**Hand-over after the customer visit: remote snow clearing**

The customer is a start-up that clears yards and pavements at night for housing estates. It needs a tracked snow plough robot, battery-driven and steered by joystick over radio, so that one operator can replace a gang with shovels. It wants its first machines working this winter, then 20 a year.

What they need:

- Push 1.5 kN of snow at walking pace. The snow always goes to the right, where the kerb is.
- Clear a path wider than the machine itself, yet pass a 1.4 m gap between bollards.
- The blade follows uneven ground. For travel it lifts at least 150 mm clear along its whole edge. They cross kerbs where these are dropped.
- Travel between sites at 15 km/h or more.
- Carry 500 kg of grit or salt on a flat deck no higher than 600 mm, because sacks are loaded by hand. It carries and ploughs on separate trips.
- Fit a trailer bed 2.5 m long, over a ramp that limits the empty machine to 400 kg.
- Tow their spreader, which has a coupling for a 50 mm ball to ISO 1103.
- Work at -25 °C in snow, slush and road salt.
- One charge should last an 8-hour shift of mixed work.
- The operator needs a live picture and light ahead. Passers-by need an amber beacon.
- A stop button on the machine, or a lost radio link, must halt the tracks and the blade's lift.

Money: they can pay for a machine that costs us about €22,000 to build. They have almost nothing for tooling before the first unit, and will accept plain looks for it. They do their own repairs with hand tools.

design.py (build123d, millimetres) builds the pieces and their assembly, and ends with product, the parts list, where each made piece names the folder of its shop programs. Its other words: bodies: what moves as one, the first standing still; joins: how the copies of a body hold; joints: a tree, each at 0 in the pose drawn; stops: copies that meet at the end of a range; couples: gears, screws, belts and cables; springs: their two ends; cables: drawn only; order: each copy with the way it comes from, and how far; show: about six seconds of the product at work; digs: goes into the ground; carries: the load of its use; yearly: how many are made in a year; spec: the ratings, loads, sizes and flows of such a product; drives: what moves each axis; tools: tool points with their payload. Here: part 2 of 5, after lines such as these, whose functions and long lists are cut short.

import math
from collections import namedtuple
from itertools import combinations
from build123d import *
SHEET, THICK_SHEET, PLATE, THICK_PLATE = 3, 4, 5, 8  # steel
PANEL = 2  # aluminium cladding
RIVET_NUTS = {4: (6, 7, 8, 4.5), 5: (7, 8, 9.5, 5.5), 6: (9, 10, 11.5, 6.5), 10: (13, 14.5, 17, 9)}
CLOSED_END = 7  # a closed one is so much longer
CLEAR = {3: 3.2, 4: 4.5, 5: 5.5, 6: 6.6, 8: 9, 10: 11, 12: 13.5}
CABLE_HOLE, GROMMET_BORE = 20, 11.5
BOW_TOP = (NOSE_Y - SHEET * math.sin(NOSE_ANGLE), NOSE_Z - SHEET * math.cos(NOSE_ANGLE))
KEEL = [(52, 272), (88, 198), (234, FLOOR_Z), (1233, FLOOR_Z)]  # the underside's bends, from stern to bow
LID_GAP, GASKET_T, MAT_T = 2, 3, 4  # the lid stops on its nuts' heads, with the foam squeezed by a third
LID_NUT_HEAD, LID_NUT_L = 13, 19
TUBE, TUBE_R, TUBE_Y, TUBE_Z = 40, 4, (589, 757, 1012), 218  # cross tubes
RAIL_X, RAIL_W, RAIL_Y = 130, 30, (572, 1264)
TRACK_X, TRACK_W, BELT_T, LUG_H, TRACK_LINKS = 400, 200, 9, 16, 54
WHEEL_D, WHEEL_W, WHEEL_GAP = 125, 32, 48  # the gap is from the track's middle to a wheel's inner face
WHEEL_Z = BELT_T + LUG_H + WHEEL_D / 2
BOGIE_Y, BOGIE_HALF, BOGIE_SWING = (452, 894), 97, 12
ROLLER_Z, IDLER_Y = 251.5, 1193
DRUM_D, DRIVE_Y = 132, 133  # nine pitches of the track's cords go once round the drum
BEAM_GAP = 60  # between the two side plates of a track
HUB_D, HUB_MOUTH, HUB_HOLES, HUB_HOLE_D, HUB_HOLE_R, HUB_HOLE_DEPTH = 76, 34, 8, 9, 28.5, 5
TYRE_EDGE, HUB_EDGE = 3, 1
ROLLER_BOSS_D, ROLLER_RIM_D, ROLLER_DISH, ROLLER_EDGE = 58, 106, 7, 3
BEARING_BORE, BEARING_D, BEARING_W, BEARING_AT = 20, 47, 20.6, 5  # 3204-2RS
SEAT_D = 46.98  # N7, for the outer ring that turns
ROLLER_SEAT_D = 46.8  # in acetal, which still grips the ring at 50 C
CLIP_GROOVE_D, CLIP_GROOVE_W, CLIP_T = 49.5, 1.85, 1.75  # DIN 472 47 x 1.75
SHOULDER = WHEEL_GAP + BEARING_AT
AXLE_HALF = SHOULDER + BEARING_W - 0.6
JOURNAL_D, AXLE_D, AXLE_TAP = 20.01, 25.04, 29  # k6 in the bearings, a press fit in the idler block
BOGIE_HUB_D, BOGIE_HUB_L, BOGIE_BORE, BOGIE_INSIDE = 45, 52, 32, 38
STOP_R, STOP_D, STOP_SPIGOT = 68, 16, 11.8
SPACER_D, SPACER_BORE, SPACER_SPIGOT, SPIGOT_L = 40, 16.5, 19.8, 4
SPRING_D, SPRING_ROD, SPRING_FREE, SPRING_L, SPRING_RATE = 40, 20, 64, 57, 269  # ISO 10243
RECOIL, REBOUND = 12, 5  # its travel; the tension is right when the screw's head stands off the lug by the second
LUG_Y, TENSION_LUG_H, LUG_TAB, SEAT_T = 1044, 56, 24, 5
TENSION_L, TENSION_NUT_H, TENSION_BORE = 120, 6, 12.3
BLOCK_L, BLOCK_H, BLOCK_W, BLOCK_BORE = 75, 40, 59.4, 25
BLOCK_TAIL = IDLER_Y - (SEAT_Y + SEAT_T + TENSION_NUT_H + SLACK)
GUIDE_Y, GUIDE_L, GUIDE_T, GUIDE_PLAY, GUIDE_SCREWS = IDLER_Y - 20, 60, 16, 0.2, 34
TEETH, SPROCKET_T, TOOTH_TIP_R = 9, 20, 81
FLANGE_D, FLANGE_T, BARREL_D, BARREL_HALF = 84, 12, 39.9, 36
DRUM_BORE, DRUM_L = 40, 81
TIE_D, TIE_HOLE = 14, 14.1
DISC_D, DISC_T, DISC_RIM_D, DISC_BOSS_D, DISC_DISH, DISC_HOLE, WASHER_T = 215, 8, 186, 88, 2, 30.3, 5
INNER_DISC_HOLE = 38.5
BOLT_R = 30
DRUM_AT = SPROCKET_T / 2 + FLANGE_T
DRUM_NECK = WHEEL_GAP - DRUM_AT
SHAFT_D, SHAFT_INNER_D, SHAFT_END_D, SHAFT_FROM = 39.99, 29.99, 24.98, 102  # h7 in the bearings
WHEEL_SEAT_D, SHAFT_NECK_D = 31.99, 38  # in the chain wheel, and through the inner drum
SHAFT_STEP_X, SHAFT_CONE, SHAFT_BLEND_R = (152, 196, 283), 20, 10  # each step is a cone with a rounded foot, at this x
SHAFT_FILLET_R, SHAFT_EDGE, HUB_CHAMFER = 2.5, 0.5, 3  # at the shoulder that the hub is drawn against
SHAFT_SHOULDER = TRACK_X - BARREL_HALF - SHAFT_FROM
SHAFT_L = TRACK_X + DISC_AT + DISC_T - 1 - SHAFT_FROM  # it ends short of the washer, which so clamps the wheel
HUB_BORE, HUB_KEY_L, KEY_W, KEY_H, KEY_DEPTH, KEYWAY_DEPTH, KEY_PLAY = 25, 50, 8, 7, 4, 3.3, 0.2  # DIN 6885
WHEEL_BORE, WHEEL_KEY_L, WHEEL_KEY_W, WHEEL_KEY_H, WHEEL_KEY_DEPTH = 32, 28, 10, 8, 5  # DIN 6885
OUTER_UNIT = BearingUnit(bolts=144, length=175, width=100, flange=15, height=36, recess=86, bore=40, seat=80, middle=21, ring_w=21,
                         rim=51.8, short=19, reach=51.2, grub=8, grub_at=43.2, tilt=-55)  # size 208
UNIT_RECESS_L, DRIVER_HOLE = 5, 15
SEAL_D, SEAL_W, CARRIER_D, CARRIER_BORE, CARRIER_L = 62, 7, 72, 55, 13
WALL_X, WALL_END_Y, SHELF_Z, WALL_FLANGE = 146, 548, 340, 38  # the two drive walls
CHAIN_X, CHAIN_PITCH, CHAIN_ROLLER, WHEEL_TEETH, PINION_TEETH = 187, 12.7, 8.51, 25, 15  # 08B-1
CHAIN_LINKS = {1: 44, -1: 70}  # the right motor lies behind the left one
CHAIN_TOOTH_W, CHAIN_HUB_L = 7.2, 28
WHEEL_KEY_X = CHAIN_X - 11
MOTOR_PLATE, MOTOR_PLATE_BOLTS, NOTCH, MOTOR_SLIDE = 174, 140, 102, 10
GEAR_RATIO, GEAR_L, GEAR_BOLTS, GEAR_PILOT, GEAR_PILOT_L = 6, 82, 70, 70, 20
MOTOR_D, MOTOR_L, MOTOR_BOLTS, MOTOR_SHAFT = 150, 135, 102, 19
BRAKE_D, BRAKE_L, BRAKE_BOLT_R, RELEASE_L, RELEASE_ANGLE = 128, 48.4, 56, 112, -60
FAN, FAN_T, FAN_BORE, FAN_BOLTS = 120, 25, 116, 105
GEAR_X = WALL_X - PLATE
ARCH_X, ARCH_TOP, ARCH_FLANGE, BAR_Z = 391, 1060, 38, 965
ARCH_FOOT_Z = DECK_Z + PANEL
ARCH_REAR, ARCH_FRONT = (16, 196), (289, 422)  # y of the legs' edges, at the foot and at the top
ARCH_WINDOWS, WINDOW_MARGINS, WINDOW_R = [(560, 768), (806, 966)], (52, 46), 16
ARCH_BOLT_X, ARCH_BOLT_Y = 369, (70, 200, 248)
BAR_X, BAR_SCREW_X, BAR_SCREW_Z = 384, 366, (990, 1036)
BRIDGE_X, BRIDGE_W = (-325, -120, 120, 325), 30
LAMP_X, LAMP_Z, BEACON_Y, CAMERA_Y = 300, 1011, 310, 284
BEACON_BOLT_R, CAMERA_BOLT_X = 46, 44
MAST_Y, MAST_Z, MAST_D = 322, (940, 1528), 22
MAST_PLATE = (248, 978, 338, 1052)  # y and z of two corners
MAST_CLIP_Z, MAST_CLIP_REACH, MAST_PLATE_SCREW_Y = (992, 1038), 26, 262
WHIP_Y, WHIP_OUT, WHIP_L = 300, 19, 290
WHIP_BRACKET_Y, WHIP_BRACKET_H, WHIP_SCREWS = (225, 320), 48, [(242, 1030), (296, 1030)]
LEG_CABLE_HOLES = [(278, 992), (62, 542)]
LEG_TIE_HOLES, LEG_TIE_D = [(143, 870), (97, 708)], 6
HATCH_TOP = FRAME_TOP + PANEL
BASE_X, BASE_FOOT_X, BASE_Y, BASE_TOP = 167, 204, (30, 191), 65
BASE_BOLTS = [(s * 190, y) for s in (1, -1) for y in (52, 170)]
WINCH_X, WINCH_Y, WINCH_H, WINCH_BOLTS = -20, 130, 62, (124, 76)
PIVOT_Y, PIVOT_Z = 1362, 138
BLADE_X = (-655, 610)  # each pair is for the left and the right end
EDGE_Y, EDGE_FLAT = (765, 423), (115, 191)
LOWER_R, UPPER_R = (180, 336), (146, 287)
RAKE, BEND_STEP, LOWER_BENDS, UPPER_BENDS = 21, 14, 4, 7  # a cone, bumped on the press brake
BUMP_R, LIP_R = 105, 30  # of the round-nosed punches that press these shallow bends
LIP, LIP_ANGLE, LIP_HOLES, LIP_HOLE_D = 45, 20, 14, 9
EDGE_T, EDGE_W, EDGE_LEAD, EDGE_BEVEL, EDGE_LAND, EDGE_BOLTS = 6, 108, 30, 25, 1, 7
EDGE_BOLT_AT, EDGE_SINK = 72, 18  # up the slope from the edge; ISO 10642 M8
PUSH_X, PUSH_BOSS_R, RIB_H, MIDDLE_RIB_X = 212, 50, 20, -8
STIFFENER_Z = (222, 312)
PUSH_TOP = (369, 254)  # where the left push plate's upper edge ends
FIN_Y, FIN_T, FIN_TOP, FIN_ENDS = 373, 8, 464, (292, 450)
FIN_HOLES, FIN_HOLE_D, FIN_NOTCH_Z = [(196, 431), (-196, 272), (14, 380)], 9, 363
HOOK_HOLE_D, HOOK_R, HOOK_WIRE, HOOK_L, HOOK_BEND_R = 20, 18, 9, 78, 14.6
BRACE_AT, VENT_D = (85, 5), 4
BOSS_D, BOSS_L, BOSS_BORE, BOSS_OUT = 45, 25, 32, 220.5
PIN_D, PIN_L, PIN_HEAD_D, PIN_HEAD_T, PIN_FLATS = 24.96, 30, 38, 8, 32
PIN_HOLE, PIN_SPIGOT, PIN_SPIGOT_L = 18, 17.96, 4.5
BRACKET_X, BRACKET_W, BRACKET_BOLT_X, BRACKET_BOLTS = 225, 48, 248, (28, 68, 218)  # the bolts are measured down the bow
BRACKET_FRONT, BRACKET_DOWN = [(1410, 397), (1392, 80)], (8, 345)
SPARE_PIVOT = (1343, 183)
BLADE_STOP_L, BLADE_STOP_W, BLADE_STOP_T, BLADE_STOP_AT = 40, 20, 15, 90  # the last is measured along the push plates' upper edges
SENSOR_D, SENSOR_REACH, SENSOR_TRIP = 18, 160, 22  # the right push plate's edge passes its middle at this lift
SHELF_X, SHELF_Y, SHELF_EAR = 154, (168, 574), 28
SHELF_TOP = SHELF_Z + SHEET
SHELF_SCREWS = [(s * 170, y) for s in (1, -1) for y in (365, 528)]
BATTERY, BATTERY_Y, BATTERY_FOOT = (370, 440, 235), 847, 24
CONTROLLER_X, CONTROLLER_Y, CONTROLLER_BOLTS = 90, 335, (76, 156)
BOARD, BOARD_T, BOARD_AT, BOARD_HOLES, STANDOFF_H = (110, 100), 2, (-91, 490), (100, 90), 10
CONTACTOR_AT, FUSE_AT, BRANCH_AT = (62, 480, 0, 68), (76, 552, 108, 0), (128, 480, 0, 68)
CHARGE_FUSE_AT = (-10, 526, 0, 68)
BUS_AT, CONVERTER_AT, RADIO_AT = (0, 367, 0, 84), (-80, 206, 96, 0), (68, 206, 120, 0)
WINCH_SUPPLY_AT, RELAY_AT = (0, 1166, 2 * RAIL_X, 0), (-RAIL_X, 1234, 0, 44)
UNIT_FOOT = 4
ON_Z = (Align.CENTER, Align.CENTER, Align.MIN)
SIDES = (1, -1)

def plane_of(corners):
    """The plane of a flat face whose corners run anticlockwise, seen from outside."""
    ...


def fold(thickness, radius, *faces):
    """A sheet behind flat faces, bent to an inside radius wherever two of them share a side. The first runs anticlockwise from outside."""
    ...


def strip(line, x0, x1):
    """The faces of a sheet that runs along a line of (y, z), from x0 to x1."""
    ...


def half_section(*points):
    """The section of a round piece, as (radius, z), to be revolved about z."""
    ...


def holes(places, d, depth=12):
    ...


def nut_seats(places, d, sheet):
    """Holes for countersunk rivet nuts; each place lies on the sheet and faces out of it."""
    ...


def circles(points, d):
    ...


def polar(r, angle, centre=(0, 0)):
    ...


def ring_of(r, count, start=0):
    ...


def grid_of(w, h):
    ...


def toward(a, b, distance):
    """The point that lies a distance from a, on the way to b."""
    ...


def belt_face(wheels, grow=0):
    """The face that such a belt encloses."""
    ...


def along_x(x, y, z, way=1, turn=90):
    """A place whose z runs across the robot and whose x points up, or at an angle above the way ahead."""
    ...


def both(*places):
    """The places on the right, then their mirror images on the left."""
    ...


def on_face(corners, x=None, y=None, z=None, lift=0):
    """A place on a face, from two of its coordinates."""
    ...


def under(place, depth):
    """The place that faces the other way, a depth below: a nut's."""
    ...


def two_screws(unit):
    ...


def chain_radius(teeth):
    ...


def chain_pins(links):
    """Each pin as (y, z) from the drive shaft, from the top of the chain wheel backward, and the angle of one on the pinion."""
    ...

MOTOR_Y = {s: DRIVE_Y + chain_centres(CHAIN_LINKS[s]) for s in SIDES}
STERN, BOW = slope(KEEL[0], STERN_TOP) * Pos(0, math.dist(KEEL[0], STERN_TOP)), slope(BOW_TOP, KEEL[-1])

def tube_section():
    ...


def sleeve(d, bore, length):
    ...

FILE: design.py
def tapped_end(z, depth):
    """An M12 hole down from z, with the tap drill's hole and point beyond it."""
    revolve(half_section((0, z), (6, z), (6, z - depth), (5.1, z - depth), (5.1, z - depth - 4), (0, z - depth - 7)), Axis.Z, mode=Mode.SUBTRACT)


def axle(middle):
    r = JOURNAL_D / 2
    body = [(middle / 2, 0), (middle / 2, SHOULDER - 0.5), (middle / 2 - 0.5, SHOULDER), (r, SHOULDER)] if middle else [(r, 0)]
    with BuildPart() as shaft:
        revolve(half_section((0, 0), *body, (r, AXLE_HALF - 0.8), (r - 0.8, AXLE_HALF), (0, AXLE_HALF)), Axis.Z)
        tapped_end(AXLE_HALF, AXLE_TAP)
        mirror(about=Plane.XY)
    return shaft.part


def make_wheel_axle():
    return axle(AXLE_D)


def make_roller_axle():
    return axle(0)


def make_bogie_plate():
    drop = WHEEL_Z - ROLLER_Z
    reach = BOGIE_SWING - math.degrees(0.2 / STOP_R)
    with BuildPart() as plate:
        with BuildSketch():
            add(belt_face([(0, 0, 34), (-BOGIE_HALF, drop, 24), (BOGIE_HALF, drop, 24)]))
            with Locations((0, drop - 26)):
                Circle(76, mode=Mode.SUBTRACT)
            circles([(0, 0)], BOGIE_HUB_D + 0.3)
            circles([(s * BOGIE_HALF, drop) for s in SIDES], 25.3)
            SlotArc(Edge.make_three_point_arc(*[polar(STOP_R, -90 + a) for a in (-reach, 0, reach)]), STOP_D + 0.4, mode=Mode.SUBTRACT)
        extrude(amount=PLATE)
    return plate.part


def bearing_seat(d):
    """The bore of a wheel: the bearing's seat from the inner face, its circlip groove, and the mouth for the axle bolt."""
    r, end = d / 2, BEARING_AT + BEARING_W
    revolve(half_section((0, 0), (r + 0.5, 0), (r, 0.5),
                         (r, BEARING_AT - CLIP_GROOVE_W), (CLIP_GROOVE_D / 2, BEARING_AT - CLIP_GROOVE_W), (CLIP_GROOVE_D / 2, BEARING_AT),
                         (r, BEARING_AT),
                         (r, end), (HUB_MOUTH / 2, end), (HUB_MOUTH / 2, WHEEL_W), (0, WHEEL_W)), Axis.Z, mode=Mode.SUBTRACT)


def hub_blank():
    with BuildPart(mode=Mode.PRIVATE) as blank:
        Cylinder(HUB_D / 2, WHEEL_W, align=ON_Z)
        chamfer(blank.edges().filter_by(GeomType.CIRCLE), HUB_EDGE)
    return blank.part


def make_wheel_hub():
    with BuildPart() as hub:
        add(hub_blank())
        bearing_seat(SEAT_D)
        with Locations((0, 0, WHEEL_W)):
            with PolarLocations(HUB_HOLE_R, HUB_HOLES):
                Hole(HUB_HOLE_D / 2, HUB_HOLE_DEPTH)
    return hub.part


def make_tyre():
    """Vulcanised on its hub."""
    with BuildPart() as tyre:
        with Locations((0, 0, HUB_EDGE)):
            Cylinder(WHEEL_D / 2, WHEEL_W - 2 * HUB_EDGE, align=ON_Z)
        fillet(tyre.edges().filter_by(GeomType.CIRCLE), TYRE_EDGE)
        Hole(HUB_D / 2)
    return tyre.part


def dish(z, outer, inner, depth):
    """A ring-shaped recess in the face at z."""
    with BuildSketch(Plane.XY.offset(z)) as ring:
        Circle(outer / 2)
        Circle(inner / 2, mode=Mode.SUBTRACT)
    extrude(ring.sketch, amount=-depth, mode=Mode.SUBTRACT)


def make_roller():
    with BuildPart() as roller:
        Cylinder(WHEEL_D / 2, WHEEL_W, align=ON_Z)
        chamfer(roller.edges().filter_by(GeomType.CIRCLE), ROLLER_EDGE)
        bearing_seat(ROLLER_SEAT_D)
        dish(WHEEL_W, ROLLER_RIM_D, ROLLER_BOSS_D, ROLLER_DISH)
    return roller.part


def make_idler_block():
    """x runs forward and z along the axle, which is pressed in; the tension screw pushes from behind, in line with it."""
    with BuildPart() as block:
        with Locations((BLOCK_L / 2 - BLOCK_TAIL, 0)):
            Box(BLOCK_L, BLOCK_H, BLOCK_W)
        Hole(BLOCK_BORE / 2)
        with Locations(Rot(0, -90, 0)):
            Cylinder(6, BLOCK_TAIL, align=ON_Z, mode=Mode.SUBTRACT)
    return block.part


def make_tension_lug():
    with BuildPart() as lug:
        with BuildSketch():
            Rectangle(BEAM_GAP, TENSION_LUG_H)
            Rectangle(BEAM_GAP + 2 * SPIGOT_L, LUG_TAB)
            circles([(0, 0)], TENSION_BORE)
        extrude(amount=THICK_PLATE)
    return lug.part


def make_spring_seat():
    """Stands still on the recoil spring while the screw is turned."""
    with BuildPart() as seat:
        Cylinder(SPRING_D / 2, SEAT_T, align=ON_Z)
        Hole(TENSION_BORE / 2)
    return seat.part


def make_spring_guide():
    """Fast on the tension screw, inside the recoil spring: it meets the lug before the spring goes solid."""
    with BuildPart() as guide:
        Cylinder(SPRING_ROD / 2, SPRING_L - RECOIL - GUIDE_PLAY, align=ON_Z)
        chamfer(guide.edges().filter_by(GeomType.CIRCLE), 1)
        Hole(6)
    return guide.part


# ---------------------------------------------------------------- drive wheels and drive train

OUTER_BOLTS, INNER_BOLTS = ring_of(BOLT_R, 6, 30), ring_of(BOLT_R, 3, 60)


def keyseat(r, z, length, width=KEY_W, depth=KEY_DEPTH):
    """A DIN 6885 seat in a shaft of radius r, on the side of +x, with its middle at z."""
    with BuildSketch(Plane.YZ.offset(r - depth)) as seat:
        with Locations((0, z)):
            SlotOverall(length + KEY_PLAY, width, rotation=90)
    extrude(seat.sketch, amount=depth + 1, mode=Mode.SUBTRACT)


def keyway(top, width):
    Box(top, width, 400, align=(Align.MIN, Align.CENTER, Align.CENTER), mode=Mode.SUBTRACT)


def make_drive_shaft():
    """Thickest in the outer bearing, where the track's pull bends it most. Its cones lead it through the seal, with tape over the key."""
    inner, wheel, outer, neck, end = [d / 2 for d in (SHAFT_INNER_D, WHEEL_SEAT_D, SHAFT_D, SHAFT_NECK_D, SHAFT_END_D)]
    feet = [(r, x - SHAFT_FROM) for r, x in zip((inner, wheel, neck), SHAFT_STEP_X)]
    tops = [(top, z + way * (top - r) / math.tan(math.radians(SHAFT_CONE))) for (r, z), top, way in zip(feet, (wheel, outer, outer), (1, 1, -1))]
    with BuildPart() as shaft:
        with BuildSketch(Plane.XZ) as section:
            Polygon((0, 0), (inner - 1.5, 0), (inner, 4), feet[0], tops[0], feet[1], tops[1], tops[2], feet[2],
                    (neck, SHAFT_SHOULDER - SHAFT_EDGE), (neck - SHAFT_EDGE, SHAFT_SHOULDER), (end, SHAFT_SHOULDER),
                    (end, SHAFT_L - 1), (end - 1, SHAFT_L), (0, SHAFT_L), align=None)
            fillet([section.vertices().sort_by_distance(foot)[0] for foot in feet], SHAFT_BLEND_R)
            fillet(section.vertices().sort_by_distance((end, SHAFT_SHOULDER))[0], SHAFT_FILLET_R)
        revolve(axis=Axis.Z)
        tapped_end(SHAFT_L, AXLE_TAP)
        keyseat(wheel, WHEEL_KEY_X - SHAFT_FROM, WHEEL_KEY_L, WHEEL_KEY_W, WHEEL_KEY_DEPTH)
        keyseat(end, TRACK_X - SHAFT_FROM, HUB_KEY_L)
    return shaft.part


def make_drive_hub():
    r, flange = BARREL_D / 2, FLANGE_D / 2
    with BuildPart() as hub:
        revolve(half_section((0, -BARREL_HALF), (r - 1, -BARREL_HALF), (r, 1 - BARREL_HALF),
                             (r, -DRUM_AT), (flange, -DRUM_AT), (flange, FLANGE_T - DRUM_AT), (r, FLANGE_T - DRUM_AT),
                             (r, BARREL_HALF - 1), (r - 1, BARREL_HALF), (0, BARREL_HALF)), Axis.Z)
        Hole(HUB_BORE / 2)
        chamfer(hub.edges().filter_by(GeomType.CIRCLE).group_by(Axis.Z)[0].sort_by(SortBy.RADIUS)[0], HUB_CHAMFER)  # clears the shaft's fillet
        keyway(HUB_BORE / 2 + KEYWAY_DEPTH, KEY_W)
        holes(OUTER_BOLTS + INNER_BOLTS, 8, BARREL_HALF)
    return hub.part


def make_track_sprocket():
    root = DRUM_D / 2 - 0.3
    with BuildPart() as sprocket:
        with BuildSketch() as sketch:
            Circle(root)
            with PolarLocations(0, TEETH):
                Polygon((root - 4, -13), (TOOTH_TIP_R, -5), (TOOTH_TIP_R, 5), (root - 4, 13), align=None)
            fillet(sketch.vertices().filter_by(lambda v: math.hypot(v.X, v.Y) > TOOTH_TIP_R - 1), 3)
            fillet(sketch.vertices().filter_by(lambda v: abs(math.hypot(v.X, v.Y) - root) < 0.01), 4.5)
            circles([(0, 0)], DRUM_BORE + 0.2)
            circles(OUTER_BOLTS, TIE_HOLE)
        extrude(amount=SPROCKET_T)
    return sprocket.part


def make_clamp_ring():
    with BuildPart() as ring:
        with BuildSketch():
            Circle(FLANGE_D / 2)
            circles([(0, 0)], DRUM_BORE + 0.2)
            circles(OUTER_BOLTS, CLEAR[8])
        extrude(amount=FLANGE_T)
    return ring.part


def make_drum():
    r, neck = DRUM_D / 2, FLANGE_D / 2
    with BuildPart() as drum:
        revolve(half_section((0, 0), (neck, 0), (neck, DRUM_NECK), (r - 2, DRUM_NECK), (r, DRUM_NECK + 2), (r, DRUM_L - 1), (r - 1, DRUM_L),
                             (0, DRUM_L)), Axis.Z)
        Hole(DRUM_BORE / 2)
        holes(OUTER_BOLTS, TIE_HOLE, DRUM_L)
    return drum.part


def tie_sleeve(length):
    with BuildPart() as tube:
        Cylinder(TIE_D / 2, length, align=ON_Z)
        chamfer(tube.edges().filter_by(GeomType.CIRCLE), 0.3)
        Hole(CLEAR[8] / 2)
    return tube.part


def make_drum_sleeve():
    return tie_sleeve(DRUM_L)


def make_sprocket_sleeve():
    return tie_sleeve(SPROCKET_T)


def guide_disc(hole):
    with BuildPart() as disc:
        Cylinder(DISC_D / 2, DISC_T, align=ON_Z)
        dish(DISC_T, DISC_RIM_D, DISC_BOSS_D, DISC_DISH)
        Hole(hole / 2)
        holes(OUTER_BOLTS, CLEAR[8])
    return disc.part


def make_guide_disc():
    return guide_disc(DISC_HOLE)


def make_inner_guide_disc():
    return guide_disc(INNER_DISC_HOLE)


def unit_outline(size):
    """The oval flange of a bearing unit."""
    tip = (size.length - size.bolts) / 2
    return belt_face([(size.bolts / 2, 0, tip), (0, 0, size.width / 2), (-size.bolts / 2, 0, tip), (0, 0, size.width / 2)])


def unit_ears(size):
    return [(s * size.bolts / 2, 0) for s in SIDES]


def make_seal_carrier():
    """Its flange lies in the bearing housing's centring recess, which holds it against the hull's side and the seal true to the shaft."""
    bore, seat, neck, rim, floor = CARRIER_BORE / 2, SEAL_D / 2, CARRIER_D / 2, OUTER_UNIT.recess / 2 - 0.03, CARRIER_L - SEAL_W
    with BuildPart() as carrier:
        revolve(half_section((bore, -UNIT_RECESS_L), (rim - 0.5, -UNIT_RECESS_L), (rim, 0.5 - UNIT_RECESS_L), (rim, 0), (neck, 0),
                             (neck, CARRIER_L - 1), (neck - 1, CARRIER_L), (seat + 0.5, CARRIER_L), (seat, CARRIER_L - 1), (seat, floor),
                             (bore, floor)), Axis.Z)
    return carrier.part


def make_motor_plate():
    """Slides along the drive wall's slots to tighten the chain."""
    with BuildPart() as plate:
        with BuildSketch():
            RectangleRounded(MOTOR_PLATE, MOTOR_PLATE, 12)
            circles([(0, 0)], GEAR_PILOT + 0.3)
            circles(grid_of(GEAR_BOLTS, GEAR_BOLTS), CLEAR[8])
        extrude(amount=PLATE)
        nut_seats([Pos(*at, PLATE) for at in grid_of(MOTOR_PLATE_BOLTS, MOTOR_PLATE_BOLTS)], 10, PLATE)
    return plate.part


CONTROLLERS = [Pos(CONTROLLER_X, CONTROLLER_Y, SHELF_TOP), Pos(-CONTROLLER_X, CONTROLLER_Y, SHELF_TOP) * Rot(0, 0, 180)]
UNIT_SCREWS = [(s * CONTROLLER_X + x, CONTROLLER_Y + y) for s in SIDES for x, y in grid_of(*CONTROLLER_BOLTS)] + [
    at for unit in (CONTACTOR_AT, FUSE_AT, BRANCH_AT, BUS_AT, CONVERTER_AT, RADIO_AT, CHARGE_FUSE_AT) for at in two_screws(unit)]
STANDOFFS = [(BOARD_AT[0] + x, BOARD_AT[1] + y) for x, y in grid_of(*BOARD_HOLES)]


def make_shelf():
    """Carries the electrics, and spreads the controllers' heat into the drive walls."""
    with BuildPart() as shelf:
        with BuildSketch():
            with Locations((0, sum(SHELF_Y) / 2)):
                RectangleRounded(2 * SHELF_X, SHELF_Y[1] - SHELF_Y[0], 8)
            with Locations(*[(0, y) for x, y in SHELF_SCREWS if x > 0], (0, SHELF_Y[0] + SHELF_EAR / 2)):
                RectangleRounded(2 * (WALL_X + WALL_FLANGE), SHELF_EAR, 6)
            with Locations(*[(0, MOTOR_Y[s]) for s in SIDES]):
                RectangleRounded(60, 56, 12, mode=Mode.SUBTRACT)  # the motors' leads come up here
            circles(SHELF_SCREWS, CLEAR[6])
            circles(STANDOFFS, 3)
        extrude(amount=SHEET)
        nut_seats([Pos(*at, SHEET) for at in UNIT_SCREWS], 5, SHEET)
    return shelf.part


def make_control_board():
    with BuildPart() as board:
        with BuildSketch():
            Rectangle(*BOARD)
            circles(grid_of(*BOARD_HOLES), CLEAR[3])
        extrude(amount=BOARD_T)
    return board.part


# ---------------------------------------------------------------- arch


def arch_y(edge, z, inward=0):
    """y of the legs' rear or front edge at a height, or of a face so far inside it."""
    lean = (edge[1] - edge[0]) / (ARCH_TOP - ARCH_FOOT_Z)
    return edge[0] + lean * (z - ARCH_FOOT_Z) + inward * math.hypot(1, lean) * (1 if edge == ARCH_REAR else -1)


def arch_face(edge, z0, z1, x0, x1, inward=0):
    line = [(arch_y(edge, z, inward), z) for z in (z0, z1)]
    return strip(line if edge == ARCH_REAR else line[::-1], x0, x1)[0]


BAR_SCREWS = [on_face(arch_face(edge, BAR_Z, ARCH_TOP, 0, ARCH_X), BAR_SCREW_X, None, z) for edge in (ARCH_REAR, ARCH_FRONT) for z in BAR_SCREW_Z]
LAMPS = [on_face(arch_face(ARCH_FRONT, BAR_Z, ARCH_TOP, 0, ARCH_X, SHEET), s * LAMP_X, None, LAMP_Z) for s in SIDES]
BEACON_SCREWS = [polar(BEACON_BOLT_R, a, (0, BEACON_Y)) for a in (90, 210, 330)]
MAST_SCREWS = [(y, z) for y in (MAST_PLATE_SCREW_Y, MAST_Y - MAST_CLIP_REACH) for z in MAST_CLIP_Z]
BRIDGE_Y = (arch_y(ARCH_REAR, BAR_Z + SHEET, 2 * SHEET), arch_y(ARCH_FRONT, BAR_Z, 2 * SHEET))
COVER_SCREWS = [(x, sum(BRIDGE_Y) / 2 + s * 70) for x in BRIDGE_X for s in SIDES]

def arch_leg(side):
    inner = ARCH_X - ARCH_FLANGE
    web = [(ARCH_X, arch_y(edge, z), z)
           for edge, z in ((ARCH_REAR, ARCH_FOOT_Z), (ARCH_FRONT, ARCH_FOOT_Z), (ARCH_FRONT, ARCH_TOP), (ARCH_REAR, ARCH_TOP))]
    foot = [(x, y, ARCH_FOOT_Z) for x, y in ((inner, ARCH_REAR[0] + 34), (ARCH_X, ARCH_REAR[0] + 34), (ARCH_X, ARCH_FRONT[0] - 12),
                                             (inner, ARCH_FRONT[0] - 12))]
    with BuildPart() as leg:
        add(fold(SHEET, SHEET, web, foot, *[arch_face(edge, ARCH_FOOT_Z + 1.5, ARCH_TOP - 1, inner, ARCH_X) for edge in (ARCH_REAR, ARCH_FRONT)]))
        with BuildSketch(Plane.YZ.offset(ARCH_X)) as windows:
            for low, high in ARCH_WINDOWS:
                Polygon(*[(arch_y(ARCH_REAR, z) + WINDOW_MARGINS[0], z) for z in (high, low)],
                        *[(arch_y(ARCH_FRONT, z) - WINDOW_MARGINS[1], z) for z in (low, high)], align=None)
            fillet(windows.vertices(), WINDOW_R)
        extrude(amount=-SHEET, mode=Mode.SUBTRACT)
        holes(BAR_SCREWS, CLEAR[6])
        holes([along_x(ARCH_X, *at) for at in LEG_TIE_HOLES], LEG_TIE_D)
        holes([Pos(ARCH_BOLT_X, y, ARCH_FOOT_Z) for y in ARCH_BOLT_Y], CLEAR[8])
        nut_seats([along_x(ARCH_X, *at) for at in (MAST_SCREWS if side > 0 else WHIP_SCREWS)], 5, SHEET)
        if side < 0:
            holes([along_x(ARCH_X, *at) for at in LEG_CABLE_HOLES], CABLE_HOLE)
            mirror(about=Plane.YZ, mode=Mode.REPLACE)
    return leg.part


def make_arch_leg_right():
    return arch_leg(1)


def make_arch_leg_left():
    return arch_leg(-1)


def make_crossbar():
    line = [(arch_y(edge, z, SHEET), z) for edge, z in ((ARCH_REAR, BAR_Z + 1), (ARCH_REAR, ARCH_TOP), (ARCH_FRONT, ARCH_TOP), (ARCH_FRONT, BAR_Z))]
    with BuildPart() as bar:
        add(fold(SHEET, SHEET, *strip(line, -BAR_X, BAR_X)))
        nut_seats([place * Pos(0, 0, -SHEET) for place in both(*BAR_SCREWS)], 6, SHEET)
        holes(LAMPS, 17)
        holes([Pos(0, BEACON_Y, ARCH_TOP)], 14)
        nut_seats([Pos(*at, ARCH_TOP) for at in BEACON_SCREWS], 4, SHEET)
    return bar.part


def make_bridge():
    with BuildPart() as bridge:
        with BuildSketch():
            with Locations((0, sum(BRIDGE_Y) / 2)):
                Rectangle(BRIDGE_W, BRIDGE_Y[1] - BRIDGE_Y[0])
        extrude(amount=SHEET)
        nut_seats([under(Pos(0, y), 0) for _, y in COVER_SCREWS[:2]], 5, SHEET)
    return bridge.part


def make_crossbar_cover():
    with BuildPart() as cover:
        with BuildSketch():
            with Locations((0, sum(BRIDGE_Y) / 2)):
                RectangleRounded(2 * (ARCH_X - ARCH_FLANGE) - 4, BRIDGE_Y[1] - BRIDGE_Y[0], 3)
            circles(COVER_SCREWS, CLEAR[5])
            circles([(0, CAMERA_Y)], 24)
        extrude(amount=PANEL)
        nut_seats([under(Pos(s * CAMERA_BOLT_X, CAMERA_Y), 0) for s in SIDES], 4, PANEL)
    return cover.part


def make_mast_plate():
    y0, z0, y1, z1 = MAST_PLATE
    with BuildPart() as plate:
        with BuildSketch():
            with Locations(((y0 + y1) / 2, (z0 + z1) / 2)):
                RectangleRounded(y1 - y0, z1 - z0, 3)
            circles(MAST_SCREWS, CLEAR[5])
        extrude(amount=SHEET)
    return plate.part


def make_whip_bracket():
    x, out, (y0, y1) = -ARCH_X, -ARCH_X - WHIP_OUT - 13, WHIP_BRACKET_Y
    top = [(out, y0, ARCH_TOP), (x, y0, ARCH_TOP), (x, y1, ARCH_TOP), (out, y1, ARCH_TOP)]
    back = [(x, y0, ARCH_TOP), (x, y1, ARCH_TOP), (x, y1, ARCH_TOP - WHIP_BRACKET_H), (x, y0, ARCH_TOP - WHIP_BRACKET_H)]
    with BuildPart() as bracket:
        add(fold(PANEL, PANEL, top, back))
        holes([along_x(x, *at) for at in WHIP_SCREWS], CLEAR[5])
        holes([Pos(x - WHIP_OUT, WHIP_Y, ARCH_TOP)], CLEAR[8])
    return bracket.part


# ---------------------------------------------------------------- blade: one MIG weldment on two pins

BLADE_ANGLES = [RAKE + BEND_STEP * k for k in range(LOWER_BENDS + UPPER_BENDS + 1)]
BLADE_ANGLES.append(BLADE_ANGLES[-1] - LIP_ANGLE)


def blade_end(end):
    """The corners of the mouldboard's back at its left (0) or right (1) end, from the edge to the lip."""
    reach = [0] + [r * math.tan(math.radians(BEND_STEP / 2)) for r in [LOWER_R[end]] * LOWER_BENDS + [UPPER_R[end]] * UPPER_BENDS] + [6]
    lengths = [a + b for a, b in zip(reach, reach[1:])] + [LIP]
    lengths[0] += EDGE_FLAT[end]
    points = [Vector(BLADE_X[end], EDGE_Y[end], -PIVOT_Z)]
    for length, angle in zip(lengths, BLADE_ANGLES):
        points.append(points[-1] + Vector(0, *polar(length, 180 - angle)))
    return points


BLADE_LINES = list(zip(blade_end(0), blade_end(1)))
BLADE_FLATS = [plane_of([a[0], b[0], b[1], a[1]]) for a, b in zip(BLADE_LINES, BLADE_LINES[1:])]  # their z points to the snow's side
BLADE_FLATS = [plane if plane.z_dir.dot(Vector(0, *polar(1, 90 - angle))) > 0 else Plane(plane.origin, plane.x_dir, -plane.z_dir)
               for plane, angle in zip(BLADE_FLATS, BLADE_ANGLES)]


def blade_bends():
    """For each bend on the mouldboard's back: its direction, and a point where it starts, in its middle and where it ends."""
    bends = []
    for (left, right), first, second in zip(BLADE_LINES[1:], BLADE_FLATS, BLADE_FLATS[1:]):
        r = -LIP_R if second is BLADE_FLATS[-1] else BUMP_R
        middle = (first.z_dir + second.z_dir).normalized()
        centre = left + middle * (r / middle.dot(first.z_dir))
        bends.append(((right - left).normalized(), [centre - normal * r for normal in (first.z_dir, middle, second.z_dir)]))
    return bends


def slide_to(point, way, x=None, y=None, z=None):
    """The point moved along a way until one of its coordinates has the value given."""
    return point + way * next((to - at) / step for to, at, step in zip((x, y, z), point, way) if to is not None)


def back_line(x, first, last):
    """Draws the mouldboard's back, in (y, z) at x, over the bends first to last, and gives its two ends."""
    arcs = [[tuple(slide_to(p, way, x))[1:] for p in points] for way, points in blade_bends()[first:last + 1]]
    for arc, after in zip(arcs, arcs[1:] + [None]):
        ThreePointArc(*arc)
        if after:
            Line(arc[2], after[0])
    return arcs[0][0], arcs[-1][2]


def rib_line(x, first, last):
    """Points a rib's height behind the mouldboard, from the bend last down to the bend first."""
    return [polar(RIB_H, 270 - BLADE_ANGLES[k] - BEND_STEP / 2, tuple(slide_to(points[1], way, x))[1:])
            for k, (way, points) in enumerate(blade_bends()) if first <= k <= last][::-1]


EDGE_WAY = (BLADE_LINES[0][1] - BLADE_LINES[0][0]).normalized()
EDGE_PLANE = Plane(BLADE_LINES[0][0] + BLADE_FLATS[0].z_dir * SHEET, x_dir=-EDGE_WAY, z_dir=BLADE_FLATS[0].z_dir)  # y runs up the slope
EDGE_SLOPE = EDGE_PLANE.to_local_coords(EDGE_PLANE.origin + BLADE_FLATS[0].x_dir)
EDGE_L = (BLADE_LINES[0][1] - BLADE_LINES[0][0]).length
EDGE_HOLES = [EDGE_SLOPE * EDGE_BOLT_AT - Vector(EDGE_L * (k + 0.5) / EDGE_BOLTS) for k in range(EDGE_BOLTS)]


def make_mouldboard():
    ends = lambda point, way: [slide_to(point, way, x) for x in BLADE_X]
    start, faces = [p + BLADE_FLATS[0].x_dir * EDGE_LEAD for p in BLADE_LINES[0]], []
    for way, points in blade_bends():
        faces.append(Face(Wire.make_polygon(start + ends(points[0], way)[::-1])))
        roll = Face.extrude(Edge.make_three_point_arc(*[p - way * 100 for p in points]), way * 2000)
        faces.append(roll.split(Plane.YZ.offset(BLADE_X[0]), Keep.TOP).split(Plane.YZ.offset(BLADE_X[1]), Keep.BOTTOM))
        start = ends(points[2], way)
    back = Shell(faces + [Face(Wire.make_polygon(start + list(BLADE_LINES[-1])[::-1]))])
    lowest = back.faces().sort_by(Axis.Z)[0]
    lip = [p - BLADE_FLATS[-1].x_dir * 18 for p in BLADE_LINES[-1]]
    with BuildPart() as board:
        add(Solid.thicken(back, math.copysign(SHEET, lowest.normal_at().Z)))
        holes([Location(EDGE_PLANE) * Pos(at) for at in EDGE_HOLES], CLEAR[8])
        holes([Location(Plane(lip[0] + (lip[1] - lip[0]) * ((k + 0.5) / LIP_HOLES), z_dir=BLADE_FLATS[-1].z_dir)) for k in range(LIP_HOLES)],
              LIP_HOLE_D)
    return board.part


def make_cutting_edge():
    low, high, length = EDGE_SLOPE * -7, EDGE_SLOPE * (EDGE_W - 7), Vector(EDGE_L)
    run = (EDGE_T - EDGE_LAND) / math.tan(math.radians(EDGE_BEVEL))
    with BuildPart() as edge:
        with BuildSketch():
            Polygon(low - length, low, high, high - length, align=None)
        extrude(amount=EDGE_T)
        with BuildSketch(Plane.YZ.offset(50)):
            Polygon((low.Y, EDGE_LAND), (low.Y + run, EDGE_T), (low.Y, EDGE_T), align=None)
        extrude(amount=-EDGE_L - 100, mode=Mode.SUBTRACT)
        with Locations(*[at + Vector(0, 0, EDGE_T) for at in EDGE_HOLES]):
            CounterSinkHole(CLEAR[8] / 2, EDGE_SINK / 2, counter_sink_angle=90)
    return edge.part


PUSH_SEAM_X = {1: PUSH_X + PLATE, -1: -PUSH_X}
PUSH_EDGES = {1: (polar(PUSH_BOSS_R, 140), rib_line(PUSH_SEAM_X[1], 7, 7)[0]), -1: (polar(PUSH_BOSS_R, 125), PUSH_TOP)}  # the upper ones


def on_push_edge(side, reach, lift):
    """A place so far along a push plate's upper edge, with the blade at a lift: x runs along the edge, y away from the plate."""
    (y0, z0), (y1, z1) = PUSH_EDGES[side]
    edge = along_x(0, y0, z0, 1, math.degrees(math.atan2(z1 - z0, y1 - y0)))
    return Pos(0, PIVOT_Y, PIVOT_Z) * Rot(lift, 0, 0) * edge * Pos(reach, 0)


SENSOR_AT = tuple(on_push_edge(1, SENSOR_REACH, SENSOR_TRIP).position)[1:]


def push_plate(side):
    x, (heel, top) = PUSH_SEAM_X[side], PUSH_EDGES[side]
    toe = polar(PUSH_BOSS_R, 268)
    with BuildPart() as plate:
        with BuildSketch():
            with BuildLine():
                low, high = back_line(x, 1, 10)
                Polyline(high, *rib_line(x, 8, 10), top, heel)
                ThreePointArc(heel, polar(PUSH_BOSS_R, 200), toe)
                Line(toe, low)
            make_face()
            circles([(0, 0)], BOSS_D + 0.3)
        extrude(amount=PLATE)
    return plate.part


def make_push_plate_right():
    return push_plate(1)


def make_push_plate_left():
    return push_plate(-1)


def blade_rib(x, thickness, first=0):
    """An upright rib on the mouldboard's back, with its left face at x."""
    with BuildPart() as rib:
        with BuildSketch():
            with BuildLine():
                low, high = back_line(x + thickness, first, 10)
                outside = rib_line(x + thickness, first, 10)
                Line(high, outside[0])
                Spline(*outside)
                Line(outside[-1], low)
            make_face()
        extrude(amount=thickness)
    return rib.part


def make_end_rib():
    return blade_rib(BLADE_X[0], PLATE)


def make_trailing_rib():
    return blade_rib(BLADE_X[1] - THICK_SHEET, THICK_SHEET)


def make_middle_rib():
    return blade_rib(MIDDLE_RIB_X, THICK_SHEET, 1)


def stiffener(z, x0, x1):
    """A level rib on the mouldboard's back."""
    seam = [slide_to(p, way, z=z) for way, points in blade_bends()[4:10] for p in points]
    with BuildPart() as rib:
        with BuildSketch():
            Polygon(*[(p.X, p.Y - 0.3) for p in seam], *[(p.X, p.Y - RIB_H) for p in seam[::-1]], align=None)
            with Locations((x0, 0)):
                Rectangle(x1 - x0, 2 * EDGE_Y[0], align=(Align.MIN, Align.CENTER), mode=Mode.INTERSECT)
        extrude(amount=THICK_SHEET)
    return rib.part


def make_lower_stiffener():
    return stiffener(STIFFENER_Z[0], PUSH_X + PLATE, BLADE_X[1] - THICK_SHEET)


def make_upper_stiffener():
    return stiffener(STIFFENER_Z[1], PUSH_X + PLATE, BLADE_X[1] - THICK_SHEET)


def make_inner_stiffener():
    return stiffener(STIFFENER_Z[1], MIDDLE_RIB_X + THICK_SHEET, PUSH_X)


def make_strap():
    """Closes the leading end from the edge to the lip."""
    tip, lip = tuple(BLADE_LINES[0][0])[1:], tuple(BLADE_LINES[-1][0])[1:]
    with BuildPart() as strap:
        with BuildSketch() as sketch:
            Polygon((tip[0] - 8, tip[1] + 4), (lip[0] - 2, lip[1] + 2), (lip[0] - 76, lip[1] - 4), (tip[0] - 82, tip[1] + 18),
                    (tip[0] - 58, tip[1] + 8), align=None)
            fillet(sketch.vertices(), 3)
        extrude(amount=PLATE)
    return strap.part


HOOK_Y, HOOK_Z = FIN_Y + FIN_T - 6, FIN_TOP - 8


def make_fin():
    """Stands across between the push plates, on the mouldboard's back, and takes the winch hook."""
    seam = [slide_to(p, way, y=FIN_Y + FIN_T) for way, points in blade_bends()[6:11] for p in points]
    seam = [(p.X, p.Z + 0.1) for p in seam]
    with BuildPart() as fin:
        with BuildSketch():
            Polygon((-PUSH_X, seam[0][1]), (PUSH_X, seam[0][1]), (PUSH_X, FIN_ENDS[1]), (-22, FIN_TOP), (-PUSH_X, FIN_ENDS[0]), align=None)
            Polygon((seam[0][0], 0), (seam[-1][0], 0), *seam[::-1], align=None, mode=Mode.SUBTRACT)
            circles([(0, HOOK_Z - HOOK_R)], HOOK_HOLE_D)
            circles(FIN_HOLES, FIN_HOLE_D)
            with Locations((MIDDLE_RIB_X + THICK_SHEET / 2, 0)):
                Rectangle(FIN_T, 2 * FIN_NOTCH_Z, mode=Mode.SUBTRACT)  # the middle rib passes
        extrude(amount=FIN_T)
    return fin.part


def make_push_brace():
    with BuildPart() as tube:
        extrude(tube_section(), amount=PUSH_X, both=True)
        holes([Pos(-TUBE / 2, 0) * Rot(0, 90, 0)], VENT_D, 2 * SHEET)  # vents it for welding, and drains it
    return tube.part


def make_pivot_boss():
    return sleeve(BOSS_D, BOSS_BORE, BOSS_L)


def make_pivot_pin():
    """Its spigot takes the ploughing force in the bracket's reamed hole, and a spanner holds it by the flats."""
    r, head, spigot, end = PIN_D / 2, PIN_HEAD_D / 2, PIN_SPIGOT / 2, -PIN_L - PIN_HEAD_T
    with BuildPart() as pin:
        revolve(half_section((6, PIN_SPIGOT_L), (spigot - 0.5, PIN_SPIGOT_L), (spigot, PIN_SPIGOT_L - 0.5), (spigot, 0), (r - 0.5, 0), (r, -0.5),
                             (r, -PIN_L), (head, -PIN_L), (head, end + 1), (head - 1, end), (6, end)), Axis.Z)
        Box(PIN_FLATS, 2 * PIN_HEAD_D, -2 * end, mode=Mode.INTERSECT)
    return pin.part


def make_blade_stop():
    """Welded inside a nose bracket: the push plate meets it before the mouldboard can reach the cladding."""
    with BuildPart() as stop:
        Box(BLADE_STOP_L, BLADE_STOP_W, BLADE_STOP_T, align=(Align.CENTER, Align.MIN, Align.MIN))
    return stop.part


def nose_bracket(side):
    high, low = [toward(BOW_TOP, KEEL[-1], down) for down in BRACKET_DOWN]
    x, out, sole = BRACKET_X, BRACKET_X + BRACKET_W, toward(low, BRACKET_FRONT[1], 30)
    web = [(x, *p) for p in (high, *BRACKET_FRONT, low)]
    flange = strip([high, toward(low, high, 3)], x, out)[0]
    foot = [(x, *sole), (out, *sole), (x + 30, *BRACKET_FRONT[1]), (x, *BRACKET_FRONT[1])]
    with BuildPart() as bracket:
        add(fold(PLATE, 1.5 * PLATE, web, flange, foot))
        holes([BOW * Pos(BRACKET_BOLT_X, down) for down in BRACKET_BOLTS], CLEAR[10])
        holes([along_x(x, PIVOT_Y, PIVOT_Z)], PIN_HOLE)
        holes([along_x(x, *SPARE_PIVOT)], 12.5)
        if side > 0:
            holes([along_x(x, *SENSOR_AT)], SENSOR_D + 0.5)
        else:
            mirror(about=Plane.YZ, mode=Mode.REPLACE)
    return bracket.part


def make_nose_bracket_right():
    return nose_bracket(1)


def make_nose_bracket_left():
    return nose_bracket(-1)


def make_winch_base():
    foot = HATCH_TOP + THICK_SHEET
    line = [(-BASE_FOOT_X, foot), (-BASE_X, foot), (-BASE_X, BASE_TOP), (BASE_X, BASE_TOP), (BASE_X, foot), (BASE_FOOT_X, foot)]
    with BuildPart() as base:
        add(fold(THICK_SHEET, THICK_SHEET, *[[(a[0], BASE_Y[0], a[1]), (b[0], BASE_Y[0], b[1]), (b[0], BASE_Y[1], b[1]), (a[0], BASE_Y[1], a[1])]
                                             for a, b in zip(line, line[1:])]))
        holes([Pos(*at, foot) for at in BASE_BOLTS], CLEAR[8])
        holes([Pos(WINCH_X + x, WINCH_Y + y, BASE_TOP) for x, y in grid_of(*WINCH_BOLTS)], CLEAR[8])
    return base.part

# ---------------------------------------------------------------- bought parts, to their catalogue sizes

BUTTON_HEADS = {4: (7.6, 2.2, 2.5), 5: (9.5, 2.75, 3), 6: (10.5, 3.3, 4), 8: (14, 4.4, 5)}  # ISO 7380: diameter, height, key
CAP_HEADS = {3: (5.5, 2.5), 4: (7, 3), 5: (8.5, 4), 6: (10, 5), 8: (13, 6), 12: (18, 10)}  # ISO 4762: diameter, key
HEXAGONS = {8: (13, 5.3, 6.8), 10: (16, 6.4, 8.4), 12: (18, 7.5, 10.8)}  # across flats, a head's and a nut's height
FLANGE_HEADS = {8: (13, 8.1, 18, 1.2), 10: (15, 9.2, 22.3, 1.5), 12: (16, 11.5, 26.6, 1.8), 16: (21, 14.4, 35, 2.4)}  # DIN 6921: across flats, height, flange and its edge


def hexagon(across_flats, z0, z1, mode=Mode.ADD):
    with BuildSketch(Plane.XY.offset(z0)) as section:
        RegularPolygon(across_flats / 2, 6, major_radius=False)
    extrude(section.sketch, amount=z1 - z0, mode=mode)


def rod(d, z0, z1, at=(0, 0), mode=Mode.ADD):
    with Locations((*at, z0)):
        Cylinder(d / 2, z1 - z0, align=ON_Z, mode=mode)


def block(w, l, z0, z1, radius=2, at=(0, 0), mode=Mode.ADD):
    with BuildSketch(Plane.XY.offset(z0)) as section:
        with Locations(at):
            RectangleRounded(w, l, radius)
    extrude(section.sketch, amount=z1 - z0, mode=mode)


def shank(d, length):
    return [(0, -length), (d / 2 - 0.5, -length), (d / 2, 0.5 - length)]


def make_button_screw(d, length):
    head, high, key = BUTTON_HEADS[d]
    with BuildPart() as screw:
        with BuildSketch(Plane.XZ):
            with BuildLine():
                Polyline((0.2 * head, high), (0, high), *shank(d, length), (d / 2, 0), (head / 2, 0), (head / 2, 0.15 * high))
                ThreePointArc((head / 2, 0.15 * high), (0.38 * head, 0.67 * high), (0.2 * head, high))
            make_face()
        revolve(axis=Axis.Z)
        hexagon(key, 0.4 * high, high, Mode.SUBTRACT)
    return screw.part


def make_cap_screw(d, length):
    head, key = CAP_HEADS[d]
    with BuildPart() as screw:
        revolve(half_section(*shank(d, length), (d / 2, 0), (head / 2, 0), (head / 2, 0.9 * d), (head / 2 - 0.1 * d, d), (0, d)), Axis.Z)
        hexagon(key, 0.45 * d, d, Mode.SUBTRACT)
    return screw.part


def make_countersunk_screw(d, length):
    with BuildPart() as screw:
        revolve(half_section(*shank(d, length), (d / 2, -0.62 * d), (1.12 * d, 0), (0, 0)), Axis.Z)
        hexagon(5, -3.5, 0, Mode.SUBTRACT)
    return screw.part


def make_set_screw(d, length):
    with BuildPart() as screw:
        revolve(half_section(*shank(d, length), (d / 2, 0), (0, 0)), Axis.Z)
        hexagon(d / 2, -3.5, 0, Mode.SUBTRACT)
    return screw.part


def make_hex_bolt(d, length):
    with BuildPart() as bolt:
        revolve(half_section(*shank(d, length), (d / 2, 0), (0, 0)), Axis.Z)
        hexagon(HEXAGONS[d][0], 0, HEXAGONS[d][1])
    return bolt.part


def make_flange_bolt(d, length):
    flats, high, flange, edge = FLANGE_HEADS[d]
    with BuildPart() as bolt:
        revolve(half_section(*shank(d, length), (d / 2, 0), (flange / 2, 0), (flange / 2, edge), (flats / 2 - 1, 2.2 * edge), (0, 2.2 * edge)),
                Axis.Z)
        hexagon(flats, edge / 2, high)
    return bolt.part


def make_nut(d):
    """With a nylon insert."""
    flats, _, high = HEXAGONS[d]
    with BuildPart() as nut:
        hexagon(flats, 0, high)
        rod(0.9 * flats, high, high + 0.3 * d)
        Hole(d / 2)
    return nut.part


def make_thin_nut(d, flats, high):
    with BuildPart() as nut:
        hexagon(flats, 0, high)
        Hole(d / 2)
    return nut.part


def make_rivet_nut(d):  # as long as it is once set; the collar that then rises behind the sheet is left out
    hole, sink, length, threaded = RIVET_NUTS[d]
    r, head, neck = hole / 2, sink / 2 - 0.05, (hole + d) / 4
    with BuildPart() as nut:
        revolve(half_section((neck, 0), (head, 0), (r, r - head), (r, -length), (d / 2, -length),
                             (d / 2, threaded - length), (neck, threaded - length)), Axis.Z)
    return nut.part


def make_closed_nut(d):
    hole, _, length, _ = RIVET_NUTS[d]
    with BuildPart() as nut:
        add(make_rivet_nut(d))
        rod(hole, -length - CLOSED_END, -length)
        rod(d, 1.5 - length - CLOSED_END, -length, mode=Mode.SUBTRACT)
    return nut.part


def make_lid_nut():  # its sealing ring is drawn with the head, and its collar is left out
    with BuildPart() as nut:
        rod(LID_NUT_HEAD, 0, LID_GAP)
        rod(RIVET_NUTS[6][0], -LID_NUT_L, 0)
        rod(6, 2 - LID_NUT_L, LID_GAP, mode=Mode.SUBTRACT)
        rod(7.2, -5, LID_GAP, mode=Mode.SUBTRACT)
    return nut.part


def ring(d, bore, length):
    with BuildPart() as part:
        rod(d, 0, length)
        Hole(bore / 2)
    return part.part


def make_key(width, height, length):
    """DIN 6885 A; it lies along z on x = 0."""
    with BuildPart() as key:
        with BuildSketch(Plane.YZ):
            SlotOverall(length, width, rotation=90)
        extrude(amount=height)
    return key.part


def make_bush(bore, d, length, flange, flange_t):
    d += 0.045  # r7, for a press fit in an H7 bore
    with BuildPart() as bush:
        revolve(half_section((bore / 2, flange_t - length), (d / 2 - 0.6, flange_t - length), (d / 2, flange_t - length + 0.6), (d / 2, 0),
                             (flange / 2, 0), (flange / 2, flange_t), (bore / 2, flange_t)), Axis.Z)
    return bush.part


def make_bearing_outer_ring():
    with BuildPart() as outer:
        rod(BEARING_D, 0, BEARING_W)
        chamfer(outer.edges().filter_by(GeomType.CIRCLE), 0.5)
        Hole(14.35)
        holes([(0, 0, 0), (0, 0, BEARING_W)], 39, 0.6)  # the seals lie a little deep
    return outer.part


def make_circlip():
    with BuildPart() as clip:
        with BuildSketch():
            Circle(CLIP_GROOVE_D / 2)
            circles([(0, 0.8)], CLIP_GROOVE_D - 7.2)
            with Locations(*[(s * 6.4, 20.6) for s in SIDES]):
                Circle(3)
                Circle(1.25, mode=Mode.SUBTRACT)
            with Locations((0, 22)):
                Rectangle(7.3, 12, mode=Mode.SUBTRACT)
        extrude(amount=CLIP_T)
    return clip.part


def make_unit_housing(size):
    with BuildPart() as housing:
        extrude(unit_outline(size), amount=size.flange, dir=(0, 0, 1))
        with Locations((0, 0, size.flange)):
            Cone(size.width / 2 - 2, 0.46 * size.width, size.height - size.flange, align=ON_Z)
        with Locations((0, 0, size.middle)):
            Sphere(size.seat / 2 + 0.05, mode=Mode.SUBTRACT)
        rod(size.recess, 0, UNIT_RECESS_L, mode=Mode.SUBTRACT)
        holes(unit_ears(size), 12, size.flange)
    return housing.part


def make_unit_outer_ring(size):
    with BuildPart() as outer:
        with Locations((0, 0, size.middle)):
            Sphere(size.seat / 2)
            Cylinder(size.seat, size.ring_w, mode=Mode.INTERSECT)
        Hole(size.rim / 2 + 0.05)
    return outer.part


def grub_places(size, r):
    """The places of a bearing unit's two grub screws, at a radius from the shaft's axis."""
    return [Rot(0, 0, turn) * Pos(r, 0, size.grub_at) * Rot(0, 90, 0) for turn in (-60, 60)]


def make_unit_inner_ring(size, grub_depth=0.8):
    with BuildPart() as inner:
        rod(size.rim, size.middle - size.short, size.reach)
        Hole(size.bore / 2)
        holes(grub_places(size, size.rim / 2), size.grub, grub_depth)
    return inner.part


def make_shaft_seal():
    lip, rim = OUTER_UNIT.bore / 2, SEAL_D / 2
    with BuildPart() as seal:
        revolve(half_section((lip, 0), (rim, 0), (rim, SEAL_W), (rim - 2, SEAL_W), (rim - 2, 2), (lip + 3, 2), (lip + 3, 6.4), (lip + 1, 6.4),
                             (lip, 5), (lip + 1, 3), (lip, 1)), Axis.Z)
    return seal.part


def make_chain_sprocket(teeth, bore, hub, key, key_top):
    """08B-1, finished bored: a tooth gap, the keyway and the set screw lie on +x."""
    pitch_r, half = chain_radius(teeth), CHAIN_TOOTH_W / 2
    with BuildPart() as sprocket:
        with BuildSketch(Plane.XY.offset(-half)):
            Circle(pitch_r + 2.6)
            with PolarLocations(pitch_r, teeth):
                Circle(0.505 * CHAIN_ROLLER, mode=Mode.SUBTRACT)
                Polygon((-1.7, -3.9), (4, -6.3), (4, 6.3), (-1.7, 3.9), align=None, mode=Mode.SUBTRACT)
        extrude(amount=CHAIN_TOOTH_W)
        rod(hub, half, CHAIN_HUB_L - half)
        Hole(bore / 2)
        keyway(key_top, key)
        holes([Pos(hub / 2, 0, CHAIN_HUB_L / 2) * Rot(0, 90, 0)], 6, (hub - bore) / 2)
    return sprocket.part


def make_chain(side):
    pins = chain_pins(CHAIN_LINKS[side])[0]
    wheels = [(0, 0, chain_radius(WHEEL_TEETH)), (MOTOR_Y[side] - DRIVE_Y, 0, chain_radius(PINION_TEETH))]
    with BuildPart() as chain:
        with BuildSketch(Plane.XY.offset(7.75 / 2)):  # the link plates
            add(belt_face(wheels, 4.7))
            add(belt_face(wheels, -4.7), mode=Mode.SUBTRACT)
            with Locations(*pins):
                Circle(11.8 / 2)
        extrude(amount=3.4)
        mirror(about=Plane.XY)
        with Locations(*pins):
            Cylinder(CHAIN_ROLLER / 2, 8)
    return chain.part


def make_gearbox_housing():
    with BuildPart() as housing:
        block(90, 90, -16, 0, 10)
        rod(GEAR_PILOT, 0, GEAR_PILOT_L)
        rod(90, 12 - GEAR_L, -16)
        block(130, 130, -GEAR_L, 12 - GEAR_L, 12)
        rod(30.1, -8, GEAR_PILOT_L, mode=Mode.SUBTRACT)
        rod(72, -40, -8, mode=Mode.SUBTRACT)
        rod(35.1, -GEAR_L, -40, mode=Mode.SUBTRACT)
        rod(110.1, -GEAR_L, 4 - GEAR_L, mode=Mode.SUBTRACT)
        holes(grid_of(GEAR_BOLTS, GEAR_BOLTS), 8, 16)
        holes([(*at, -GEAR_L) for at in grid_of(MOTOR_BOLTS, MOTOR_BOLTS)], CLEAR[8])
    return housing.part


PINION_Z = CHAIN_X - GEAR_X
PINION_KEY_Z = PINION_Z - 11


def make_gearbox_output():
    with BuildPart() as carrier:
        rod(70, -24, -8.1)
        rod(30, -8.1, PINION_Z - CHAIN_HUB_L + CHAIN_TOOTH_W / 2)
        rod(20, 0, PINION_Z + 6)
        keyseat(10, PINION_KEY_Z, 25, 6, 3.5)
    return carrier.part


def make_gearbox_input():
    with BuildPart() as sun:
        rod(44, -39.9, -24.2)
        rod(35, 6 - GEAR_L, -39.9)
        rod(MOTOR_SHAFT, -GEAR_L, 41 - GEAR_L, mode=Mode.SUBTRACT)
        with Locations((0, 0, -GEAR_L)):
            Box(12.3, 6, 41, align=(Align.MIN, Align.CENTER, Align.MIN), mode=Mode.SUBTRACT)
    return sun.part


MOTOR_KEYS = (23, -MOTOR_L - 10.5)
MOTOR_BOX_H = 88


def make_motor_stator():
    """Its face lies on z = 0; the lead box stands on +x."""
    with BuildPart() as motor:
        block(130, 130, -14, 0, 12)
        rod(110, 0, 3.5)
        rod(MOTOR_D - 16, -MOTOR_L, -14)
        with Locations((0, 0, -MOTOR_L + 12)):
            with PolarLocations(MOTOR_D / 2 - 5, 24):
                Box(10, 4, MOTOR_L - 40, align=ON_Z)  # cooling fins
        block(30, 50, GEAR_L - GEAR_X - 26, GEAR_L - GEAR_X + 26, 3, (MOTOR_BOX_H - 15, 0))
        rod(MOTOR_SHAFT + 0.1, -MOTOR_L, 4, mode=Mode.SUBTRACT)
        rod(71, 18 - MOTOR_L, -18, mode=Mode.SUBTRACT)
        holes(grid_of(MOTOR_BOLTS, MOTOR_BOLTS), 8, 14)
        holes([(*at, -MOTOR_L) for at in ring_of(BRAKE_BOLT_R, 3, 60)], 6, 14)
    return motor.part


def make_motor_rotor():
    with BuildPart() as rotor:
        rod(MOTOR_SHAFT, -MOTOR_L - 24, 40)
        rod(70, 18.1 - MOTOR_L, -18.1)
        for z in MOTOR_KEYS:
            keyseat(MOTOR_SHAFT / 2, z, 20, 6, 3.5)
    return rotor.part


def make_brake_body():
    with BuildPart() as body:
        rod(BRAKE_D, 9.1, BRAKE_L)
        chamfer(body.edges().group_by(Axis.Z)[-1], 1.3)
        for at in ring_of(BRAKE_BOLT_R, 3, 60):
            rod(10, 0, 10, at)
        with Locations(Rot(0, 0, RELEASE_ANGLE) * Pos(0, 0, BRAKE_L / 2) * Rot(0, 90, 0)):  # the hand release, for towing; drawn fixed
            Cylinder(5, RELEASE_L, align=ON_Z)
        Hole(17.5)
        holes(ring_of(BRAKE_BOLT_R, 3, 60), 6.4, BRAKE_L)
    return body.part


def make_brake_disc():
    with BuildPart() as disc:
        rod(100, 0.1, 9)
        rod(34, 0.1, 21)
        Hole(MOTOR_SHAFT / 2)
        keyway(12.3, 6)
    return disc.part


def make_fan():  # frame, struts and hub; its blades are left out
    with BuildPart() as fan:
        block(FAN, FAN, 0, FAN_T, 6)
        Hole(FAN_BORE / 2)
        rod(44, 0, FAN_T)
        with PolarLocations(0, 2, 45, 180):
            Box(FAN_BORE + 2, 6, 3, align=ON_Z)
        holes(grid_of(FAN_BOLTS, FAN_BOLTS), CLEAR[4], FAN_T)
    return fan.part


BATTERY_POSTS, BATTERY_PLUG = [(x, 40 - BATTERY[1] / 2) for x in (120, -120)], (0, 40 - BATTERY[1] / 2)
BATTERY_BOLTS = grid_of(2 * RAIL_X, BATTERY[1] + BATTERY_FOOT)


def make_battery():
    w, l, h = BATTERY
    with BuildPart() as pack:
        block(w, l, 0, h, 8)
        block(w - 60, l + 2 * BATTERY_FOOT, 0, UNIT_FOOT, 6)
        for at in BATTERY_POSTS:
            rod(22, h, h + 14, at)
        block(36, 20, h, h + 14, 3, BATTERY_PLUG)
        for s in SIDES:  # grips
            block(30, 130, h - 25, h, 10, (s * 130, 30), Mode.SUBTRACT)
        holes(BATTERY_BOLTS, CLEAR[8], UNIT_FOOT)
    return pack.part


CONTROLLER_H, POST_H = 48, 10
CONTROLLER_POSTS = [(20, 26 * k - 52) for k in range(5)]  # U, V, W, minus, plus
CONTROLLER_PLUGS = [(-26, -30), (-26, 30)]  # Hall sensors and thermistor, CAN

def make_controller():
    with BuildPart() as case:
        block(96, 170, 0, UNIT_FOOT, 5)
        block(96, 140, UNIT_FOOT, CONTROLLER_H, 6)
        with Locations(*[(s * 48, 0, z) for s in SIDES for z in (12, 20, 28, 36)]):
            Box(8, 150, 4, mode=Mode.SUBTRACT)
        for at in CONTROLLER_POSTS:
            rod(14, CONTROLLER_H, CONTROLLER_H + POST_H, at)
        for at in CONTROLLER_PLUGS:
            block(14, 26, CONTROLLER_H, CONTROLLER_H + POST_H, 2, at)
        holes(grid_of(*CONTROLLER_BOLTS), CLEAR[5], UNIT_FOOT)
    return case.part


def make_unit(unit, w, l, h, posts, radius=4):
    """A boxed electrical unit on a foot with two screws; its terminals stand on top."""
    dx, dy = unit[2:]
    with BuildPart() as case:
        block(dx + 14 if dx else min(w, 30), dy + 14 if dy else min(l, 30), 0, UNIT_FOOT, 3)
        block(w, l, 0, h, radius)
        for at in posts:
            rod(12, h, h + POST_H, at)
        holes(two_screws((0, 0, dx, dy)), CLEAR[5], UNIT_FOOT)
    return case.part


# Each unit's place, width, length and height, and its terminals
CONTACTOR = (CONTACTOR_AT, 54, 54, 62, [(14, 6), (-14, 6), (0, -16)], 26)  # in, out, coil
FUSE = (FUSE_AT, 92, 28, 30, [(30, 0), (-30, 0)])  # in, out
BRANCH = (BRANCH_AT, 40, 54, 26, [(x, y) for x in (-10, 10) for y in (16, -16)])  # in and out for the logic, then for the winch
CHARGE_FUSE = (CHARGE_FUSE_AT, 26, 44, 26, [(0, 12), (0, -12)])  # socket, battery
BUS = (BUS_AT, 26, 70, 24, [(0, y) for y in (24, 0, -24)])
CONVERTER = (CONVERTER_AT, 80, 66, 32, [(24, 18), (24, -18), (-24, 0)])  # plus, minus, 24 V
RADIO = (RADIO_AT, 104, 62, 28, [(38, -16), (-38, -16), (-38, 16), (0, -16)])  # mast, whip, board, camera
WINCH_SUPPLY = (WINCH_SUPPLY_AT, 240, 76, 60, [(100, 0), (70, 0), (-70, 0), (-100, 0)])  # 48 V plus and minus, 12 V plus and minus
